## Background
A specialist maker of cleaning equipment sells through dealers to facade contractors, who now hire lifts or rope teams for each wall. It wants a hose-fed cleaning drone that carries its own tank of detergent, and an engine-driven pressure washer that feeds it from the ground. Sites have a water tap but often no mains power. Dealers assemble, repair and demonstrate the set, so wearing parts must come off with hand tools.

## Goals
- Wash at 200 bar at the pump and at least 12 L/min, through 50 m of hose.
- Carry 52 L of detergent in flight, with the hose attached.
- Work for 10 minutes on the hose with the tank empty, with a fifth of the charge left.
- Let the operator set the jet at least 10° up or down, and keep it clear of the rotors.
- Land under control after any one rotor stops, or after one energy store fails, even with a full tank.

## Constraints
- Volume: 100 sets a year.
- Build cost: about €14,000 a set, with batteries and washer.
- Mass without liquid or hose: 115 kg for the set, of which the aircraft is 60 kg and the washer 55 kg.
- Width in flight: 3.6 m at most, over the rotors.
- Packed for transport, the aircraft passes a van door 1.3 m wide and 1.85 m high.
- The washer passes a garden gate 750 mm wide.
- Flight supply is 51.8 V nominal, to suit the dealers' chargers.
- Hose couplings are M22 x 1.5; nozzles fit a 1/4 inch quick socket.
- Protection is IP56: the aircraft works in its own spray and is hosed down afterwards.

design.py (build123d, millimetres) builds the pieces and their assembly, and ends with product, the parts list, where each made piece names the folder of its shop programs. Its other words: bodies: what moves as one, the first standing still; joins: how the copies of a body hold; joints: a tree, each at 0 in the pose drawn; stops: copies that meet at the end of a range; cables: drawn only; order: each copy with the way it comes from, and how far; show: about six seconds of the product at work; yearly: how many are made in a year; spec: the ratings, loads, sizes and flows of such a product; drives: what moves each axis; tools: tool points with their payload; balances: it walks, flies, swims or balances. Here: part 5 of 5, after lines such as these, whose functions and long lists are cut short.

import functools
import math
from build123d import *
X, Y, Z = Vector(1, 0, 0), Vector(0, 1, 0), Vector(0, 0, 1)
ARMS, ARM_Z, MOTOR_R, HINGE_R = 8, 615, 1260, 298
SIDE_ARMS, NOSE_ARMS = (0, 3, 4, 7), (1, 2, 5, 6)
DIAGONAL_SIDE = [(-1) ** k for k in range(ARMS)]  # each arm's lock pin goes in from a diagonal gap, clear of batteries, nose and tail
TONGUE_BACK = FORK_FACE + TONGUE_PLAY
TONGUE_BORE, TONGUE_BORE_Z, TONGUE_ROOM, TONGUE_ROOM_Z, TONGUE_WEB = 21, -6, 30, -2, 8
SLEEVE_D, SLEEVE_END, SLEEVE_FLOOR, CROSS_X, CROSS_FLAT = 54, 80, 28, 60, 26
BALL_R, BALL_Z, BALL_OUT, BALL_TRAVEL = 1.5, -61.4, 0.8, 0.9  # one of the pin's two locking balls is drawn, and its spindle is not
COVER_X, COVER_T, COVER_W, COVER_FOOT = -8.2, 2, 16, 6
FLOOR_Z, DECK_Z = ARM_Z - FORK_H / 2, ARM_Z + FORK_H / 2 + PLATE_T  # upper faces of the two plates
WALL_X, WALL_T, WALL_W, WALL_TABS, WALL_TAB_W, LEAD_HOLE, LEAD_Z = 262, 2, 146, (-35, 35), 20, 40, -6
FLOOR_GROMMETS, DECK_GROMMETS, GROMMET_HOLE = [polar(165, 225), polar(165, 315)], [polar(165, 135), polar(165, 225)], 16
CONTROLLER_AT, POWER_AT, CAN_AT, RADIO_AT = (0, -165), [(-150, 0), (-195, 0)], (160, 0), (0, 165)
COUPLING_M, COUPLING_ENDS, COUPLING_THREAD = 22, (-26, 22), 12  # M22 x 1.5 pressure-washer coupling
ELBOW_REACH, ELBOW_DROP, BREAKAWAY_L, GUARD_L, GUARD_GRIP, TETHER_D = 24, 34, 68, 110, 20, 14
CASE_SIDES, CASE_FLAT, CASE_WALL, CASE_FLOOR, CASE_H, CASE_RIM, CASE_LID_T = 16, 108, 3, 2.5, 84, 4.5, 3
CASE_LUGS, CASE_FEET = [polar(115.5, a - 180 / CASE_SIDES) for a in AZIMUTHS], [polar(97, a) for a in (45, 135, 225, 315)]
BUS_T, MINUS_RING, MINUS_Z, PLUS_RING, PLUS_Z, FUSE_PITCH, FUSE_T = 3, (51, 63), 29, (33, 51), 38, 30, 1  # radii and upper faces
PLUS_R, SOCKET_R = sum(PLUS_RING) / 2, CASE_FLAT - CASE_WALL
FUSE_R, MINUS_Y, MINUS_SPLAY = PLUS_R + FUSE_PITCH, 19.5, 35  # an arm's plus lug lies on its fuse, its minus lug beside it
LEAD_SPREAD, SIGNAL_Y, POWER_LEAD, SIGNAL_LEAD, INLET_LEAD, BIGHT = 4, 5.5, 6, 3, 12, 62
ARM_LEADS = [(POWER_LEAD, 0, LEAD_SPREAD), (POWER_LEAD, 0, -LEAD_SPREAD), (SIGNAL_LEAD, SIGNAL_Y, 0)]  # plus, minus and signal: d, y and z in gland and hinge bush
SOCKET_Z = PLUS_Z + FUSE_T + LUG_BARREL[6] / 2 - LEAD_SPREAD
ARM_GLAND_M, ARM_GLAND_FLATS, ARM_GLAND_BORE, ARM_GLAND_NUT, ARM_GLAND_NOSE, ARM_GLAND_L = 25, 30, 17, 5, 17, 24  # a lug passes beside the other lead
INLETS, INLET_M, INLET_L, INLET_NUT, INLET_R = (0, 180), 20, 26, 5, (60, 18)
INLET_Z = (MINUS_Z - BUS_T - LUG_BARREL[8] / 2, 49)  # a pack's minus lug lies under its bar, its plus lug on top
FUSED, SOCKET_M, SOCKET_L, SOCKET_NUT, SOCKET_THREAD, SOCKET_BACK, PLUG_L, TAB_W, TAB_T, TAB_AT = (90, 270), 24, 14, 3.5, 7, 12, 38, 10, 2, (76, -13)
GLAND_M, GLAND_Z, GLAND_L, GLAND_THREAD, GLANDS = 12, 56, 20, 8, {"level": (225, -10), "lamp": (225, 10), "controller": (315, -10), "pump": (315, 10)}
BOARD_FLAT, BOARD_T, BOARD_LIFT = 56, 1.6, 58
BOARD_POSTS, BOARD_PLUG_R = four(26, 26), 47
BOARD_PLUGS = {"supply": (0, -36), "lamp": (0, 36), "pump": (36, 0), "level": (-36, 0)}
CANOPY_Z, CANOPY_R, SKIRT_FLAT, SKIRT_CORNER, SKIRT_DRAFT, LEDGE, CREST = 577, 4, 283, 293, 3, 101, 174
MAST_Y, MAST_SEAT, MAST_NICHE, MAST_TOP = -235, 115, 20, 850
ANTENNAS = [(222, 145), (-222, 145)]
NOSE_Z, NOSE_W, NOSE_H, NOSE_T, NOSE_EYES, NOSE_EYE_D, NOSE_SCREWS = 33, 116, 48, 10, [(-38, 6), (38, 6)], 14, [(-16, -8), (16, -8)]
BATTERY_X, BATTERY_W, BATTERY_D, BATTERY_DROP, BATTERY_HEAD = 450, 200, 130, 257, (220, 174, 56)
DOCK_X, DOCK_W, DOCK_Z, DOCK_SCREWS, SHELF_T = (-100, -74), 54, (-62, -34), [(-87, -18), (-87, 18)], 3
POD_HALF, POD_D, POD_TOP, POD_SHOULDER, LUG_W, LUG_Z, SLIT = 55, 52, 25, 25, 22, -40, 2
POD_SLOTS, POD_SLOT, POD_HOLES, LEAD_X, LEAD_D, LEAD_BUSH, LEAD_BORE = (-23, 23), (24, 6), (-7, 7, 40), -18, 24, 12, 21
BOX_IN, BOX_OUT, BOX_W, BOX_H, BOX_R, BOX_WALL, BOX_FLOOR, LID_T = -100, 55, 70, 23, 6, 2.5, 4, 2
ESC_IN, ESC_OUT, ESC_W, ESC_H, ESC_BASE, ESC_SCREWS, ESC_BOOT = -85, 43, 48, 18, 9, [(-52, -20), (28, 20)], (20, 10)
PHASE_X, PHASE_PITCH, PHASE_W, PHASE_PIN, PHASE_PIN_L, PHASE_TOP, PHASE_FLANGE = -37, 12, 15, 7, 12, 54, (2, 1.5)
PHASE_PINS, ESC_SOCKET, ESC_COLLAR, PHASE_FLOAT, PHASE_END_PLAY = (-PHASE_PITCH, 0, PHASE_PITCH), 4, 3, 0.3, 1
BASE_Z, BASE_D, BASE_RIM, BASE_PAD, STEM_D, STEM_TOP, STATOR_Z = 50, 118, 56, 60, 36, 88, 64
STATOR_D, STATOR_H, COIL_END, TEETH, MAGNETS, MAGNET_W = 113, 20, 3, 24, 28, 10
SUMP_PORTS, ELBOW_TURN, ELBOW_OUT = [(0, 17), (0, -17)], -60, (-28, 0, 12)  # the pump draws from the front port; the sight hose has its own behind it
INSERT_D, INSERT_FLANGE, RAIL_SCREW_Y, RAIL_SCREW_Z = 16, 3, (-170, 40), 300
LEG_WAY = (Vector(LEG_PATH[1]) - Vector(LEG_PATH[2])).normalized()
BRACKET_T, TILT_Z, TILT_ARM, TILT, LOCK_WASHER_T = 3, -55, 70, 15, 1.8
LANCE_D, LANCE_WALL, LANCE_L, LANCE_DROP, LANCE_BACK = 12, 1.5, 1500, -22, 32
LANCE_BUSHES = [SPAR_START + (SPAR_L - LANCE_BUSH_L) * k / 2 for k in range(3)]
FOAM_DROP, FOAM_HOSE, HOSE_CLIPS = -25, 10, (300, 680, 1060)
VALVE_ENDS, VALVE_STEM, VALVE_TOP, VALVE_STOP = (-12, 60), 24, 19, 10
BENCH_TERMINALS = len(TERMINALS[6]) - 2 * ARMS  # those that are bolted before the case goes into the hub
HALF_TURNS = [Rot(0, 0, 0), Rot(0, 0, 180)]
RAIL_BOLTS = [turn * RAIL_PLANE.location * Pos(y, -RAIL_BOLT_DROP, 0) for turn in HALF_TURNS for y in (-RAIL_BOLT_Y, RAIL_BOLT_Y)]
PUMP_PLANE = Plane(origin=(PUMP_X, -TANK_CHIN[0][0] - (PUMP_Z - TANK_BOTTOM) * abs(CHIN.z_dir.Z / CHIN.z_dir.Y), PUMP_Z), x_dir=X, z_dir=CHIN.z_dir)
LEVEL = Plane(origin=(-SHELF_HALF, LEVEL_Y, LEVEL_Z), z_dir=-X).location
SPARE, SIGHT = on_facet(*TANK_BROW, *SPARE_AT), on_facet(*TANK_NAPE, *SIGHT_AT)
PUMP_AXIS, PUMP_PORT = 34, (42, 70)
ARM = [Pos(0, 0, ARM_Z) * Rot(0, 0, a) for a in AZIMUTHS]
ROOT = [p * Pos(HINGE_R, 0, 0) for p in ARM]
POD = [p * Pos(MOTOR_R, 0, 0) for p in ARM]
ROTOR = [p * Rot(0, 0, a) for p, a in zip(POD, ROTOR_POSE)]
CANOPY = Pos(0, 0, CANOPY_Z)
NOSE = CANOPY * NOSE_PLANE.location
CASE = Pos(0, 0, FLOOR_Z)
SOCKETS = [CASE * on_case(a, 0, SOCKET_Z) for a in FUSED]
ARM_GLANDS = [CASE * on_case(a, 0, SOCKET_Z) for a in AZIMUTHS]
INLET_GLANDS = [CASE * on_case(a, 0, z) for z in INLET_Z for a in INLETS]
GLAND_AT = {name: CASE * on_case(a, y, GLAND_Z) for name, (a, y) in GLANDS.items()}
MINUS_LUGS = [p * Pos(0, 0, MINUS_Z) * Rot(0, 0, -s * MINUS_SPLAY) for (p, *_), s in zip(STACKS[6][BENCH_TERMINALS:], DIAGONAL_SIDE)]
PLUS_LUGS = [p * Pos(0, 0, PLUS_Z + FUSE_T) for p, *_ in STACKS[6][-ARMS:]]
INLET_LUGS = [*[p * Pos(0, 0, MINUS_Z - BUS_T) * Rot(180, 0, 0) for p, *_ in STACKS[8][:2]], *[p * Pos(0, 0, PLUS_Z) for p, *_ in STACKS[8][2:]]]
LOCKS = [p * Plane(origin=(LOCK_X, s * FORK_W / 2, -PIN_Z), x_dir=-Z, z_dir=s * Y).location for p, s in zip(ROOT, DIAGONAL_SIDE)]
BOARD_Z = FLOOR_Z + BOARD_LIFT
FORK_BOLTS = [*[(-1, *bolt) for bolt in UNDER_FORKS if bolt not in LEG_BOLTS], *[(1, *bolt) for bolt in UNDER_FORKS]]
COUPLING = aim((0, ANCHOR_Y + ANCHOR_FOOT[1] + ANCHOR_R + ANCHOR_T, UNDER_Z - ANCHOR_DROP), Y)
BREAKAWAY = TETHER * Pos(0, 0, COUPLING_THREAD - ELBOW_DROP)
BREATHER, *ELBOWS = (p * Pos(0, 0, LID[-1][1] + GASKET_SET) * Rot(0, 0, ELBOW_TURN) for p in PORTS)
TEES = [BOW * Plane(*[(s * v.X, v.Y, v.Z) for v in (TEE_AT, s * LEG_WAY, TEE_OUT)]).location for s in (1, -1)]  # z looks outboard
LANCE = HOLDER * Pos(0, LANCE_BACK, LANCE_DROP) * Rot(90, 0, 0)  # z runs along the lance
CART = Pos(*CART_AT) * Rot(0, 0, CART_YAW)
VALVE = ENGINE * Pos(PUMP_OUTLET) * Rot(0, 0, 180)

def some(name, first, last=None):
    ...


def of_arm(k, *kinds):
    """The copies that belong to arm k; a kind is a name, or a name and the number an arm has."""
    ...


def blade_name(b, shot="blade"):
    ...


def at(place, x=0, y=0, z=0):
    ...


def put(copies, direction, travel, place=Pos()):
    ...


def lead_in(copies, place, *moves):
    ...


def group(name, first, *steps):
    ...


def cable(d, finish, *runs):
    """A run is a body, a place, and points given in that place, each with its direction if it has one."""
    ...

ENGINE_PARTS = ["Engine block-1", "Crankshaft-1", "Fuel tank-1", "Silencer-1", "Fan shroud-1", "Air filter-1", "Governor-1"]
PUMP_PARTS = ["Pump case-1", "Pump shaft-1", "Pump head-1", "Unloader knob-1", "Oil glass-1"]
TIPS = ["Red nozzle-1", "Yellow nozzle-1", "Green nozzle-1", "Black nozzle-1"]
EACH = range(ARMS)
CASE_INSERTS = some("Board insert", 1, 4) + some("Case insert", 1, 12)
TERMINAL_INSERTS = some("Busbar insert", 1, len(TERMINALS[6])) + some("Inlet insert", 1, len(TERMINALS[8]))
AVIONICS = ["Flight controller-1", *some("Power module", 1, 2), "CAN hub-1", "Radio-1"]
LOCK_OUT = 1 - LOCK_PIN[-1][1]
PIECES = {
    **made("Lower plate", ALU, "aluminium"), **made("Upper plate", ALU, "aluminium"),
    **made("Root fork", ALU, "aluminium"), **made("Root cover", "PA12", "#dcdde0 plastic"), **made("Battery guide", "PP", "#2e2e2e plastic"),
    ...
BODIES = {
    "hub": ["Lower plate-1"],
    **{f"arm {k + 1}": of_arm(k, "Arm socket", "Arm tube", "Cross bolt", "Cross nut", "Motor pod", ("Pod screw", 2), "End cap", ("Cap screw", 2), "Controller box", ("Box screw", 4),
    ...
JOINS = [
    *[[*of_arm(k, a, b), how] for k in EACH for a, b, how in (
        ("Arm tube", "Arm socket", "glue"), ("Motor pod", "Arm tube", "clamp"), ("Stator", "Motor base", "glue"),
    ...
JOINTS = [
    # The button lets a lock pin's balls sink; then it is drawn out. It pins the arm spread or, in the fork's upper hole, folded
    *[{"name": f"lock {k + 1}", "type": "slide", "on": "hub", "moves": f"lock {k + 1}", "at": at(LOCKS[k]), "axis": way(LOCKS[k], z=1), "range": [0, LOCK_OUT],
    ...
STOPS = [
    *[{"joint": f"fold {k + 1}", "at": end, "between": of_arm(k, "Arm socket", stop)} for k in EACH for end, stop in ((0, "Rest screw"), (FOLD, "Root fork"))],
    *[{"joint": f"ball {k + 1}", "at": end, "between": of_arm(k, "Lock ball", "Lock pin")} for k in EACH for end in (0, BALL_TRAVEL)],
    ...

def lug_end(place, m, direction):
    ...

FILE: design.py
def arm_leads(k):
    """Plus, minus and signal from lugs and board through the gland; a bight gives 65 mm to the fold, which takes 58; then through fork, hinge bush and tube into the controller's boot."""
    arm, root, end = f"arm {k + 1}", HINGE_R, MOTOR_R + LEAD_X
    level, boot, board = FLOOR_Z + SOCKET_Z - ARM_Z, POD_TOP + BOX_FLOOR - ESC_BOOT[1], BOARD_Z + BOARD_T - ARM_Z
    starts = [lug_end(PLUS_LUGS[k], 6, X), lug_end(MINUS_LUGS[k], 6, X),
              ("hub", ARM[k], (BOARD_PLUG_R, 0, board, Z), (BOARD_PLUG_R, 0, board + 7, Z), (BOARD_PLUG_R + 13, 2, board + 20, X), (BOARD_PLUG_R + 27, SIGNAL_Y, board + 5, (0.2, 0, -1)))]
    leads = [cable(d, finish, start,
                   ("hub", ARM[k], (SOCKET_R + 2 - 2 * y, y, level + z, X), (CASE_FLAT + ARM_GLAND_L, y, level + z, X), (164 - y, BIGHT / 2, level + z - 2, (0.1, 1, 0)), (195, BIGHT + y, z - 1, X),
                    (226 + y, BIGHT / 2, z - 4, (0.1, -1, 0)), (256, y, z + TONGUE_BORE_Z, X)),
                   (arm, ARM[k], (root + TONGUE_BACK - 2, y, z + TONGUE_BORE_Z, X), (root + TONGUE_WEB + 4, y, z + TONGUE_BORE_Z, X), (root + CROSS_X, y, z - 11.5, X), (end - 70, y, z - 11, X),
                    (end - 28, y, z - 11, X), (end - z, y, boot - 2, Z), (end - z, y, boot, Z)))
             for (d, y, z), finish, start in zip(ARM_LEADS, ("red rubber", LEAD, "#e8e8e8 plastic"), starts)]
    phases = [cable(POWER_LEAD, LEAD, (arm, POD[k], (PHASE_X, y, PHASE_TOP, Z), (PHASE_X, y, STATOR_Z - COIL_END, Z))) for y in PHASE_PINS]
    lanyard = cable(1.5, "stainless steel", (f"lock {k + 1}", LOCKS[k], (5, 0, 14, X)),
                    ("hub", ROOT[k], *[(x, DIAGONAL_SIDE[k] * y, z) for x, y, z in ((18, 56, -40), (26, 84, -30), (24, 92, 0), (12, 70, 14))], (COVER_X + COVER_T, DIAGONAL_SIDE[k] * 41, 8, -X)))
    return [*leads, *phases, lanyard]


def inlet_lead(n):
    """From a pack's plug through the side wall and a gland to its lug; the two minus leads come first."""
    plus, y = n // 2, (-6.5, 6.5)[n // 2]
    return cable(INLET_LEAD, (LEAD, "red rubber")[plus],
                 ("hub", HALF_TURNS[n % 2], (BATTERY_X + DOCK_X[0], y, ARM_Z + LEAD_Z, -X), (WALL_X + 8, y, ARM_Z + LEAD_Z - 2, -X), (WALL_X - 8, y, ARM_Z + LEAD_Z - 2, -X),
                  (196, y, (ARM_Z + LEAD_Z - 2 + FLOOR_Z + INLET_Z[plus]) / 2)),
                 ("hub", INLET_GLANDS[n], (CASE_WALL + INLET_L, 0, 0, -X), (CASE_WALL - GLAND_THREAD, 0, 0, -X)), lug_end(INLET_LUGS[n], 8, -X))


def through_gland(name, inward=False):
    """The run through one of the case's glands."""
    ends = [(-6, 0, 0), (CASE_WALL + GLAND_L, 0, 0)]
    return "hub", GLAND_AT[name], *[(*p, -X if inward else X) for p in ends[::-1 if inward else 1]]


HERE, DECK, BOARD = Pos(), Pos(0, 0, DECK_Z + 8), Pos(0, 0, BOARD_Z + BOARD_T)
PUMP = PUMP_PLANE.offset(INSERT_FLANGE).location
HOSE, LEAD = "#d4d4d6 plastic", "black rubber"
SUPPLY_R, SUPPLY_Z = SOCKET_R + PLUG_L, FLOOR_Z + SOCKET_Z

# Supply rails
#   51.8 V: two 14S 28 Ah packs in parallel, each with its own switch and fuse, by 500 A plugs, 50 mm2 leads, glands and M8 lugs to two busbars in the sealed case.
#           Hovering takes 200 A on the hose with the tank empty, 425 A with it full, and 830 A for seconds; one pack's plug and leads bring the full aircraft down alone.
#           Eight speed controllers (120 A; they limit their own current): a 150 A fuse each, and an unbroken 8 AWG pair from the potting to M6 lugs in the case.
#           Two power modules: a fused 5 A socket each; the front one feeds the hub board too.
#   12 V, 1 A: step-down converter of the hub board, for the lamp.  5 V, 5 A: either power module, for flight controller, CAN hub, radio with fan, receiver and camera.
# Each pack reports current, charge used, cell voltages and temperature to the CAN hub, by a lead from its plug.
# Each motor: three phases by a plug with 7 mm pins, 150 A each, from its controller, which senses the rotor by its back voltage; no brake, no encoder. Its signal comes from the flight controller over the hub board.
# Tank pump: fused 51.8 V and speed signal from the hub board. Level sensor: hub board. The radio's motor cut and the arming interlock stop all eight controllers;
# the packs' switches cut the rail. The washer has no electrics: its ball valve shuts the jet off, and its governor lever stops the engine.
CABLES = [
    *[lead for k in EACH for lead in arm_leads(k)],
    *[inlet_lead(n) for n in range(len(INLET_LUGS))],
    *[cable(4, LEAD, ("hub", turn, (BATTERY_X + DOCK_X[0], 0, ARM_Z + LEAD_Z + 9, -X), (WALL_X - 6, 0, ARM_Z + LEAD_Z + 9, -X), (222, s * 26, 628), (198, s * 70, 636)), ("hub", DECK, *rest))
      for turn, s, rest in ((HALF_TURNS[0], 1, [(185, 92, 2, Z), (178, 72, 17), (174, 35, 0, -Y)]),
                            (HALF_TURNS[1], -1, [(-172, 90, 8), (-130, 104, 22), (-60, 116, 18), (60, 116, 18), (150, 78, 6), (160, 35, 0, -Y)]))],
    *[cable(3, finish, ("hub", Pos(0, 0, 0), (x, s * SUPPLY_R, SUPPLY_Z, s * Y), (x - 24, s * (166 + x), 630), (-84, s * 146, 628 + x), (grommet[0] + x, grommet[1], 646, Z), (grommet[0] + x, grommet[1], 655, Z)),
            ("hub", DECK, (grommet[0] - 22 + x, grommet[1] - s * 14, 12), (module[0] + x, s * 62, 2), (module[0] + x, s * 31, 0, -s * Y)))
      for s, grommet, module in zip((1, -1), DECK_GROMMETS, POWER_AT) for x, finish in ((-2, "red rubber"), (2, LEAD))],
    *[cable(3, finish, ("hub", CASE * Pos(x, 0, 0), (0, 8 - SOCKET_R, SOCKET_Z + 8, Z), (0, 26 - SOCKET_R, BOARD_LIFT + 20, Y), (0, -54, BOARD_LIFT + 20, Y)), ("hub", BOARD * Pos(x, 0, 0), (*BOARD_PLUGS["supply"], 0, -Z)))
      for x, finish in ((-2, "red rubber"), (2, LEAD))],
    cable(4, LEAD, ("hub", DECK, (POWER_AT[0][0], -31, 0, -Y), (-128, -80, 0), (-88, -122, 0), (-42, -144, 0, X))),
    cable(4, LEAD, ("hub", DECK, (POWER_AT[1][0], 31, 0, Y), (-214, 52, 6), (-226, 20, 8), (-222, -60, 8), (-160, -150, 2), (-80, -160, 0), (-42, -158, 0, X))),
    cable(4, LEAD, ("hub", DECK, (42, -158, 0, X), (130, -125, 0), (160, -35, 0, Y))),
    cable(4, LEAD, ("hub", DECK, (44, 151, 0, X), (116, 112, 0), (146, 35, 0, -Y))),
    cable(5, LEAD, ("hub", DECK, (42, -172, 0, X), (76, -178, -2)), ("hub", HERE, (96, -160, 642), (98, -128, 637)), through_gland("controller", True),
          ("hub", BOARD, (44, -56, 12), (14, -16, 21), (0, 0, 0, -Z))),
    *[cable(2.5, LEAD, ("hub", DECK, (s * 44, 179, 0, s * X), (x - s * 30, y, -3, s * X)), ("hub", CANOPY, (x, y, LEDGE - 7, Z))) for s, (x, y) in zip((1, -1), ANTENNAS)],
    cable(4, LEAD, ("hub", HERE, (0, MAST_Y, MAST_TOP - 7, -Z), (0, MAST_Y, 682, -Z), (-24, -228, 660), (-64, -206, 660, Y)), ("hub", DECK, (-42, -186, 0, X))),
    cable(3, LEAD, ("hub", NOSE, (*NOSE_EYES[0], 0, -Z), (*NOSE_EYES[0], -20, -Z)), ("hub", HERE, (-48, -215, 632), (-66, -184, 652), (-84, -150, 668), (-118, -60, 676), (-118, 60, 676), (-84, 136, 662)), ("hub", DECK, (-44, 151, 0, X))),
    cable(3, LEAD, ("hub", NOSE, (*NOSE_EYES[1], 0, -Z), (*NOSE_EYES[1], -20, -Z)), ("hub", HERE, (20, -222, 606), (-40, -190, 596), (-92, -146, 612), (-100, -120, 634)), through_gland("lamp", True),
          ("hub", BOARD, (-44, -52, 12), (-22, -10, 20), (-6, 24, 18), (*BOARD_PLUGS["lamp"], 0, -Z))),
    cable(5, HOSE, ("hub", BOARD, (*BOARD_PLUGS["pump"], 0, Z), (36, -19, 20), (51, -41, 14)), through_gland("pump"),
          ("hub", HERE, (*FLOOR_GROMMETS[1], 596, -Z), (*FLOOR_GROMMETS[1], 565, -Z), (150, -124, 530), (225, -135, 516), (284, -140, 452),
           (299, -166, 385), (281, -222, 328), (262, -232, 240), (150, -190, 226), (60, -135, 150)), ("hub", PUMP, (14, -36, PUMP_AXIS, Y))),
    cable(5, HOSE, ("hub", BOARD, (*BOARD_PLUGS["level"], 0, Z), (-36, -19, 20), (-51, -41, 14)), through_gland("level"),
          ("hub", HERE, (*FLOOR_GROMMETS[0], 596, -Z), (*FLOOR_GROMMETS[0], 574, -Z), (-140, -104, 546), (-240, -30, 520), (-298, 40, 440), (-312, 90, 335)), ("hub", LEVEL, (0, 0, 16, -Z), (0, 0, 8, -Z))),

    # Detergent: sump, pump, spray nozzle
    cable(FOAM_HOSE, HOSE, ("hub", ELBOWS[0], (*ELBOW_OUT, -X)), ("hub", HERE, (-62, -100, 124), (-128, -184, 198)), ("hub", PUMP, (-70, PUMP_PORT[1], PUMP_AXIS, X), (-PUMP_PORT[0], PUMP_PORT[1], PUMP_AXIS, X))),
    cable(FOAM_HOSE, HOSE, ("hub", PUMP, (PUMP_PORT[0], PUMP_PORT[1], PUMP_AXIS, X)), ("hub", HERE, (215, -228, 230), (270, -252, 280), (288, -222, 360), (297, -165, 430), (245, -170, 512), (192, -230, 520), (182, -330, 516), (162, -460, 494), (104, -590, 464), (30, -720, 455)),
          ("lance", LANCE, *[(0, FOAM_DROP, z, Z) for z in (*HOSE_CLIPS, LANCE_L - 82)])),
    # The sight hose shows the level; it has its own port, so that the pump's draw neither lowers its reading nor takes air through it
    cable(FOAM_HOSE, HOSE, ("hub", ELBOWS[1], (*ELBOW_OUT, -X)), ("hub", HERE, (66, 104, 124), (122, 156, 200), (148, 158, 310), (150, 92, 402)), ("hub", SIGHT, (0, 24, 12, -Y))),
    # Water: valve, tether, breakaway, elbow, coupling, short hose, swivel; 8 mm bore, 250 bar, bursting at 750
    # Of the tether's 50 m, 3 are drawn, and the hose from the tap to the pump's inlet is left off
    cable(TETHER_D, HOSE, ("cart", VALVE, (VALVE_ENDS[1], 0, 0, X)), ("cart", CART, (-95, -105, 312), (-150, -105, 160, -Z), (-300, -105, 8, -X)),
          ("hub", HERE, (-950, 980, 8), (-520, 900, 8), (-384, 660, 8, -Y), (-350, 520, 115), (-280, 470, 222), (-170, 380, 232), (-56, 294, 236)),
          ("hub", BREAKAWAY, *[(0, 0, z, Z) for z in (-BREAKAWAY_L - GUARD_L, -BREAKAWAY_L)])),
    cable(TETHER_D, HOSE, ("hub", COUPLING, (0, 0, COUPLING_ENDS[0], -Z)), ("hub", HERE, (0, 110, 520, -Y), (-50, -70, 524), (-125, -175, 522), (-162, -250, 522), (-182, -380, 506), (-138, -492, 484)),
          ("lance", LANCE, (-38, 0, -14, X))),
]


def motor_steps(k):
    outer, inner = of_arm(k, ("Bearing outer", 2)), of_arm(k, ("Bearing inner", 2))
    return [group(f"bell {k + 1}", of_arm(k, "Rotor cap"), put(of_arm(k, "Motor shaft"), Z, 60), put(of_arm(k, "Magnet ring"), -Z, 20)),
            group(f"motor {k + 1}", of_arm(k, "Motor base"), put([outer[0], inner[0]], -Z, 20), put(of_arm(k, "Bearing spacer"), Z, 30), put([outer[1], inner[1]], Z, 20),
                  put(of_arm(k, "Phase bush"), -Z, 20), put(of_arm(k, "Stator"), Z, 40),
                  put(of_arm(k, "Bearing spring"), Z, 10), put(f"@bell {k + 1}", Z, 50), lead_in(of_arm(k, "Shaft clip"), ROTOR[k], -15 * X, -15 * Z))]


def arm_steps(k):
    """The controller's leads, with their lugs, are drawn from the pod's end past the cross bolt and out of the tongue; then the hinge bush goes round them."""
    return [group(f"boom {k + 1}", of_arm(k, "Arm tube"), put(of_arm(k, "Arm socket"), -X, 60, ARM[k]), put(of_arm(k, "Cross bolt"), Y, 70, ARM[k]), put(of_arm(k, "Cross nut"), -Y, 15, ARM[k]),
                  put(of_arm(k, "Motor pod"), X, 130, ARM[k]), put(of_arm(k, "Lead bush"), Z, 20), put(of_arm(k, ("Pod screw", 2)), -Y, 40, ARM[k]),
                  put(of_arm(k, "Controller box"), Z, 20), put(of_arm(k, ("Box screw", 4)), Z, 40), put(of_arm(k, ("Motor dowel", 2)), Z, 15),
                  put(of_arm(k, "Speed controller"), Z, 50), put(of_arm(k, ("Controller screw", 2)), Z, 25), put(of_arm(k, "Hinge bush"), -X, 25, ARM[k]),
                  put(of_arm(k, "End cap"), X, 20, ARM[k]), put(of_arm(k, ("Cap screw", 2)), X, 25, ARM[k])),
            put(f"@boom {k + 1}", X, 40, ARM[k]), put(of_arm(k, "Pivot pin"), Y, 66, ARM[k]), put(of_arm(k, "Pivot clip"), X, 15, ARM[k]),
            # One bought unit: the ball rides down sunk in the shank, and springs out when the pin is home and its button is let go
            put(of_arm(k, "Lock pin"), Z, LOCK_OUT, LOCKS[k]), lead_in(of_arm(k, "Lock ball"), LOCKS[k], -BALL_TRAVEL * X, LOCK_OUT * Z)]


def fork_screws(side, arms):
    return [f"Fork screw-{n + 1}" for n, (s, k, x, y) in enumerate(FORK_BOLTS) if s == side and k in arms]


def bolt_down(kind, first, last):
    return [put(some(f"{kind} {name}", first, last), Z, 80) for name in ("washer", "screw")]


def gland_steps(gland, nut, places):
    return [step for n, place in enumerate(places) for step in (put(f"{gland}-{n + 1}", X, 15, place), lead_in(f"{nut}-{n + 1}", place, -8 * X, 80 * Z))]


def case_steps():
    """The packs' leads go in here, bare end first from inside; each socket is lowered in and slid out through the wall, over the busbars."""
    feet = some("Case insert", 1, len(CASE_FEET))
    return [put(feet, -Z, 10), put([insert for insert in CASE_INSERTS if insert not in feet], Z, 80), put(TERMINAL_INSERTS, Z, 80),
            *gland_steps("Inlet gland", "Inlet nut", INLET_GLANDS), *gland_steps("Arm gland", "Arm gland nut", ARM_GLANDS), *gland_steps("Case gland", "Gland nut", GLAND_AT.values()),
            put(some("Inlet lug", 1, 2), Z, 80), put(["Busbar-1", "Plus busbar-1"], Z, 80), *bolt_down("Inlet", 1, 2), put(some("Inlet lug", 3, 4), Z, 80), *bolt_down("Inlet", 3, 4),
            *[step for n, place in enumerate(SOCKETS) for step in (lead_in(f"Fused socket-{n + 1}", place, -(SOCKET_L + CASE_RIM - CASE_WALL + 0.2) * X, 70 * Z), put(f"Socket nut-{n + 1}", X, 15, place))],
            put(every("Arm fuse"), Z, 60), *bolt_down("Busbar", 1, BENCH_TERMINALS), put("Hub board-1", Z, 40), put(some("Board screw", 1, 4), Z, 40), put("Case seal-1", Z, 10)]


def wiring_steps(k):
    """At the deck's window the gland's cap is slipped over the leads. Each lug goes in over the fuse; the minus one, which goes first, is then laid aside onto its bar."""
    side, way_in, first = DIAGONAL_SIDE[k], (105 * X, 70 * Z), BENCH_TERMINALS + k + 1
    return [{**lead_in(f"Arm lug-{k + 1}", ARM[k], (PLUS_Z + FUSE_T + 0.2 - MINUS_Z) * Z, -side * MINUS_Y * Y, *way_in), "turn": {"at": at(MINUS_LUGS[k]), "axis": [0, 0, 1], "angle": side * MINUS_SPLAY}},
            *bolt_down("Busbar", first, first), lead_in(f"Arm lug-{ARMS + k + 1}", ARM[k], *way_in), *bolt_down("Busbar", first + ARMS, first + ARMS),
            lead_in(of_arm(k, "Gland seal"), ARM[k], 65 * X, 70 * Z), lead_in(of_arm(k, "Gland cap"), ARM[k], 65 * X, 70 * Z)]


def engine_screws(first):
    return [lead_in([f"Engine screw-{first + n}", f"Engine screw-{first + n + 2}"], CART, 24 * Z, 160 * side) for n, side in enumerate((-Y, Y))]


def every(name, each=1):
    return some(name, 1, each * ARMS)


ORDER = [
    *[group(f"fork {k + 1}", of_arm(k, "Root fork"), put(of_arm(k, ("Fork dowel", 4))[:2], -Z, 15), put(of_arm(k, ("Fork dowel", 4))[2:], Z, 15), put(of_arm(k, "Rest screw"), X, 40, ARM[k]),
            *[put(cover, side, 10, ARM[k]) for cover, side in zip(of_arm(k, ("Root cover", 2)), (Y, -Y))]) for k in EACH],
    group("case", "Power case-1", *case_steps()),
    {"put": ["Lower plate-1"]}, *[put(f"@fork {k + 1}", Z, 20) for k in EACH], put(some("Battery carrier", 1, 2), -Z, 20), put(fork_screws(-1, EACH), -Z, 25),
    put(some("Standoff", 1, 6), Z, 20), put(some("Standoff screw", 1, 6), -Z, 20),
    put(some("Side wall", 1, 2), Z, 80), put("Lead grommet-1", -X, 12), put("Lead grommet-2", X, 12), put(some("Plate grommet", 1, 2), -Z, 12),
    put("Hose anchor-1", -Z, 20), put(some("Anchor screw", 1, 4), -Z, 80), put(some("Anchor nut", 1, 4), Z, 15),
    put("@case", Z, 80), put(some("Case screw", 1, 4), -Z, 15),
    *[put(f"Hub plug-{n + 1}", X, 12, place) for n, place in enumerate(SOCKETS)],
    group("deck", "Upper plate-1", put(some("Plate grommet", 3, 4), -Z, 12), put(some("Canopy spacer", 1, 4), Z, 20), put(some("Spacer screw", 1, 4), -Z, 15)),
    put("@deck", Z, 20), put(fork_screws(1, NOSE_ARMS), Z, 25), put(some("Standoff screw", 7, 12), Z, 20), put(AVIONICS, Z, 20),
    group("bow", "Lance bow-1", put(some("Lance bracket", 1, 2), -Z, 25)),
    group("legs", "Landing frame-1", put(some("Skid coupler", 1, 2), Y, 70), put("Landing frame-2", Y, 70), *[put(f"Leg sleeve-{n + 1}", Z, 35, place) for n, place in enumerate(RAIL_BOLTS)],
          *[put(f"Bow clamp-{n + 3}", -Z, 25, place) for n, place in enumerate(TEES)], put("@bow", X.cross(-LEG_WAY).normalized(), 100),
          *[step for n, place in enumerate(TEES) for step in (put(f"Bow clamp-{n + 1}", Z, 25, place), lead_in(of_arm(n, ("Bow screw", 4)), place, -45 * Z, 120 * Y), put(of_arm(n, ("Bow nut", 4)), Z, 15, place))],
          put(some("Saddle", 1, 4), Z, 20), put(some("Saddle cap", 1, 4), -Z, 20), put(some("Saddle screw", 1, 8), -Z, 40)),
    put("@legs", -Z, 100), put(some("Leg bolt", 1, 8), -Z, 60),
    put("Hose coupling-1", Y, 30), put("Coupling nut-1", -Y, 25), put("Tether elbow-1", Y, 20), put("Breakaway-1", -Z, 20), put("Bend guard-1", -Z, 25),
    *[group(name, cap, put(some("Port seal", *ports), out, 15), put(fittings, out, 20), put(some("Port nut", *ports), -out, 30))
      for name, cap, fittings, ports, out in (("filler", "Filler cap-1", "Breather-1", (1, 1), Z), ("sump", "Sump collar-1", some("Sump elbow", 1, 2), (2, 3), -Z))],
    group("tank", "Tank-1", put("Tank neck-1", Z, 30), put("Tank neck-2", -Z, 30), put(some("Tank insert", 1, 2), X, 25), put(some("Tank insert", 3, 4), -X, 25), put(some("Tank insert", 5, 8), Z, 25, PUMP),
          put("Level seal-1", -X, 12), put("Level switch-1", -X, 65), put("Level seal-2", Z, 12, SIGHT), put("Sight elbow-1", Z, 20, SIGHT), put("Level seal-3", Z, 12), put("Bleed valve-1", Z, 20), put("Port plug-1", Z, 12, SPARE),
          put("Tank pump-1", Z, 30, PUMP), put(some("Pump screw", 1, 4), Z, 70, PUMP), put("Tank rail-1", X, 20), put("Tank rail-2", -X, 20),
          put(some("Tank screw", 1, 2), X, 25), put(some("Tank screw", 3, 4), -X, 25), put("Neck gasket-2", -Z, 20), put("@sump", -Z, 30),
          put("Strainer-1", Z, 80), put("Neck gasket-1", Z, 20), put("@filler", Z, 30)),
    put("@tank", -Z, 540), *[step for n in (0, 2) for step in (*[put(some(name, n + 1, n + 2), Z, 50, RAIL_BOLTS[n]) for name in ("Rail washer", "Rail bolt")], put(some("Rail nut", n + 1, n + 2), -Z, 20, RAIL_BOLTS[n]))],
    group("lance", "Lance tube-1", *[put(f"Lance bush-{n + 1}", -Y, LANCE_L + 10 - z) for n, z in enumerate(LANCE_BUSHES)], put("Lance spar-1", -Y, LANCE_L),
          put("Lance holder-2", Y, 140), put("Lance holder-1", Y, 70), put(some("Holder screw", 1, 2), -X, 30), put("Hose swivel-1", Y, 25),
          *[put(f"Hose clip-{n + 1}", -Y, LANCE_L + 10 - z) for n, z in enumerate(HOSE_CLIPS)], put("Detergent nozzle-1", -Y, 90), put("Quick socket-1", -Y, 25), put("Lance nozzle-1", -Y, 25)),
    put("@lance", -Z, 70), *[put(some(name, n, n + 1), side, 25) for n, side in ((1, X), (3, -X)) for name in ("Tilt washer", "Tilt screw")],
    *[step for k in EACH for step in (*arm_steps(k), *wiring_steps(k))], put("Case lid-1", Z, 15), put(some("Case screw", 5, 12), Z, 15),
    put(some("Carrier post", 1, 8), Z, 20), put(some("Carrier screw", 1, 8), -Z, 20),
    *[step for n in (1, 2) for step in (group(f"guide {n}", f"Battery guide-{n}", put(f"Battery plug-{n}", Z, 80), put(some("Plug screw", 2 * n - 1, 2 * n), -Z, 30)), put(f"@guide {n}", Z, 90),
                                        group(f"carrier {n}", f"Battery carrier-{n + 2}", put(some("Battery nut", 2 * n - 1, 2 * n), -Z, 10)), put(f"@carrier {n}", Z, 20))],
    put(fork_screws(1, SIDE_ARMS), Z, 25), put(some("Carrier screw", 9, 16), Z, 20),
    put(some("Nozzle boss", 1, 4), -Z, 20), put(every("Boss screw"), -Z, 30),
    put(every("Box lid"), Z, 20), put(every("Lid screw", 2), Z, 15),
    *[step for k in EACH for step in (*motor_steps(k), put(f"@motor {k + 1}", Z, 30))], put(every("Motor screw", 4), -Z, 70),
    group("canopy", "Canopy-1", put("Nose panel-1", Z, 20, NOSE), put(some("Nose screw", 1, 2), -Z, 20, NOSE), put(["Camera-1", "Lamp-1"], Z, 20, NOSE), put("Mast foot-1", Z, 30), put("Mast nut-1", -Z, 20),
          put("Mast-1", Z, 30), put("Satellite receiver-1", Z, 20), put(some("Antenna", 1, 2), Z, 20), put(some("Antenna nut", 1, 2), -Z, 15)),
    put("@canopy", Z, 120), put(some("Canopy screw", 1, 4), Z, 20),
    put(some("Battery", 1, 2), Z, 280), put(some("Battery screw", 1, 4), Z, 60),
    put(every("Blade clamp"), Z, 20), put(every("Clamp screw", 4), Z, 25), put(every("Blade spring", 2), Z, 25),
    *[group(f"moulding {b + 1}", blade_name(b, "core"), put(blade_name(b), Z, 30)) for b in range(2 * ARMS)],
    put(some("Blade washer", 1, 16), Z, 25), *[put(f"@moulding {b + 1}", Z, 30) for b in range(2 * ARMS)], put(some("Blade washer", 17, 32), Z, 20),
    put(every("Clamp plate"), Z, 20), put(every("Blade screw", 2), Z, 25),
    group("engine", ENGINE_PARTS, put(PUMP_PARTS, -X, 80, CART), put(some("Head bolt", 1, 4), -Y, 90, CART), put(some("Pump bolt", 1, 4), -X, 26, CART),
          put(some("Engine bearer", 1, 2), -Z, 20), *engine_screws(1)),
    *[group(name, tube, put(some("Tube bush", n, n + 1), -Y, 30, CART)) for name, tube, n in (("left hoop", "Cart hoop-1", 1), ("right hoop", "Cart hoop-2", 3))],
    group("handle", "Cart handle-1", put(some("Tube bush", 5, 6), -Y, 30, CART), put(some("Tube bush", 7, 8), Y, 30, CART)),
    group("washer", "Cart deck-1", lead_in("@left hoop", CART, -70 * Z, -60 * Y), lead_in("@right hoop", CART, -70 * Z, 60 * Y), put(some("Axle", 1, 2), -Y, 660, CART),
          put(["Axle nut-1", "Axle nut-3"], -Y, 25, CART), put(["Axle nut-2", "Axle nut-4"], Y, 25, CART), put("Upright-1", Z, 30), put("Front panel-1", -X, 40, CART),
          put("Cart roof-1", Z, 40), put(["Handle cheek-1", "Handle cheek-3"], -Y, 30, CART), put(["Handle cheek-2", "Handle cheek-4"], Y, 30, CART), put(some("Gun tab", 1, 2), -Y, 20, CART),
          lead_in(some("Hoop plug", 1, 2), CART, 9 * X, 90 * Z),
          put(some("Engine mount", 1, 4), Z, 25), put(some("Mount nut", 1, 4), -Z, 20), put("@engine", -Y, 560, CART), *engine_screws(5),
          put(["Valve body-1", "Valve lever-1"], -X, 100, CART), put("@handle", Z, 80),
          *[step for n, s in enumerate((-Y, Y)) for step in (
              put([f"Handle bolt-{n + 1}", f"Handle bolt-{n + 3}"], -s, 45, CART), put([f"Handle nut-{n + 1}", f"Handle knob-{n + 1}"], s, 20, CART), put(f"Side rail-{n + 1}", s, 20, CART),
              *[put(f"{name}-{2 * n + end}", out, 25, CART) for name in ("Crush sleeve", "Rail plug") for end, out in ((1, -X), (2, X))],
              put(some("Side bolt", 2 * n + 1, 2 * n + 2), s, 50, CART), lead_in(f"Side nut-{2 * n + 1}", CART, -20 * s, 40 * X, -100 * Z, -100 * X), lead_in(f"Side nut-{2 * n + 2}", CART, -20 * s, 80 * X),
              *[put(of_arm(w, "Tyre", "Wheel hub"), s, 70, CART) for w in (n, n + 2)], *[put([f"{name}-{n + 1}", f"{name}-{n + 3}"], s, 25, CART) for name in ("Axle washer", "Axle screw")])],
          put(some("Nozzle grommet", 1, 4), -X, 12, CART), put(TIPS, -X, 25, CART)),
    put("@washer", X, 300, CART),
]


def flying(turns):
    return {"crank": 360 * turns, **{f"rotor {k + 1}": (-1) ** k * 360 * turns for k in EACH}}


product = {
    "name": "Hose-fed cleaning octocopter with ground pressure washer",
    "yearly": 100,
    "pieces": PIECES,
    "bodies": BODIES,
    "joins": JOINS,
    "joints": JOINTS,
    "stops": STOPS,
    # A loaded hover takes 7.3 N m a rotor, 7.6 at the front; the controllers' 120 A set the peak
    "drives": [*[{"joint": f"rotor {k + 1}", "by": of_arm(k, "Stator", "Magnet ring"), "rated": 8.75, "peak": 11.4, "speed": 24000, "brake": False} for k in EACH],
               {"joint": "crank", "by": ["Engine block-1", "Crankshaft-1"], "rated": 16, "peak": 25, "speed": 20400, "brake": False}],
    "tools": [{"on": "Tank-1", "at": [0, -85, 340], "payload_kg": 52}, {"on": "Hose coupling-1", "at": at(COUPLING), "payload_kg": 12},  # a full tank; 50 m of full hose
              {"on": "Lance nozzle-1", "at": at(LANCE, z=LANCE_L + 44), "payload_kg": 0}],
    "balances": True,
    "cables": CABLES,
    "order": ORDER,
    "show": [{"move": {"lance tilt": -TILT, "valve": 90}, "seconds": 0.8}, {"move": flying(5), "seconds": 2.2, "steady": True},
             {"move": {"lance tilt": 5, "valve": 0}, "seconds": 0.8}, {"move": flying(10), "seconds": 2.2, "steady": True}],
    # With aluminium plates and a sealed power case the aircraft comes to 70 kg, and the washer, on its aluminium cart, to 55
    # The airframe drains; every live part lies in the sealed case or in a sealed unit, and the motors' windings are potted
    "spec": {"grams": 115000, "volts": 51.8, "ip": 56,
             "loads": [{"on": "Blade clamp-1", "newtons": 255, "way": [0, 0, 1]},  # a rotor's peak thrust
                       {"on": "Lance nozzle-1", "newtons": 50, "way": [0, 1, 0]}, {"on": "Hose coupling-1", "newtons": 120, "way": [0, 0, -1]},  # the jet; 50 m of full hose
                       {"in": "Lance tube-1", "bar": 200}, *[{"in": copy, "bar": 0.05} for copy in ("Tank-1", "Filler cap-1", "Sump collar-1")]],  # the tank is vented
             "flows": [{"of": "water", "bar": 200, "in": at(LANCE, x=-34, z=-14), "out": at(LANCE, z=LANCE_L + 42), "bore": 1.2}]},
}
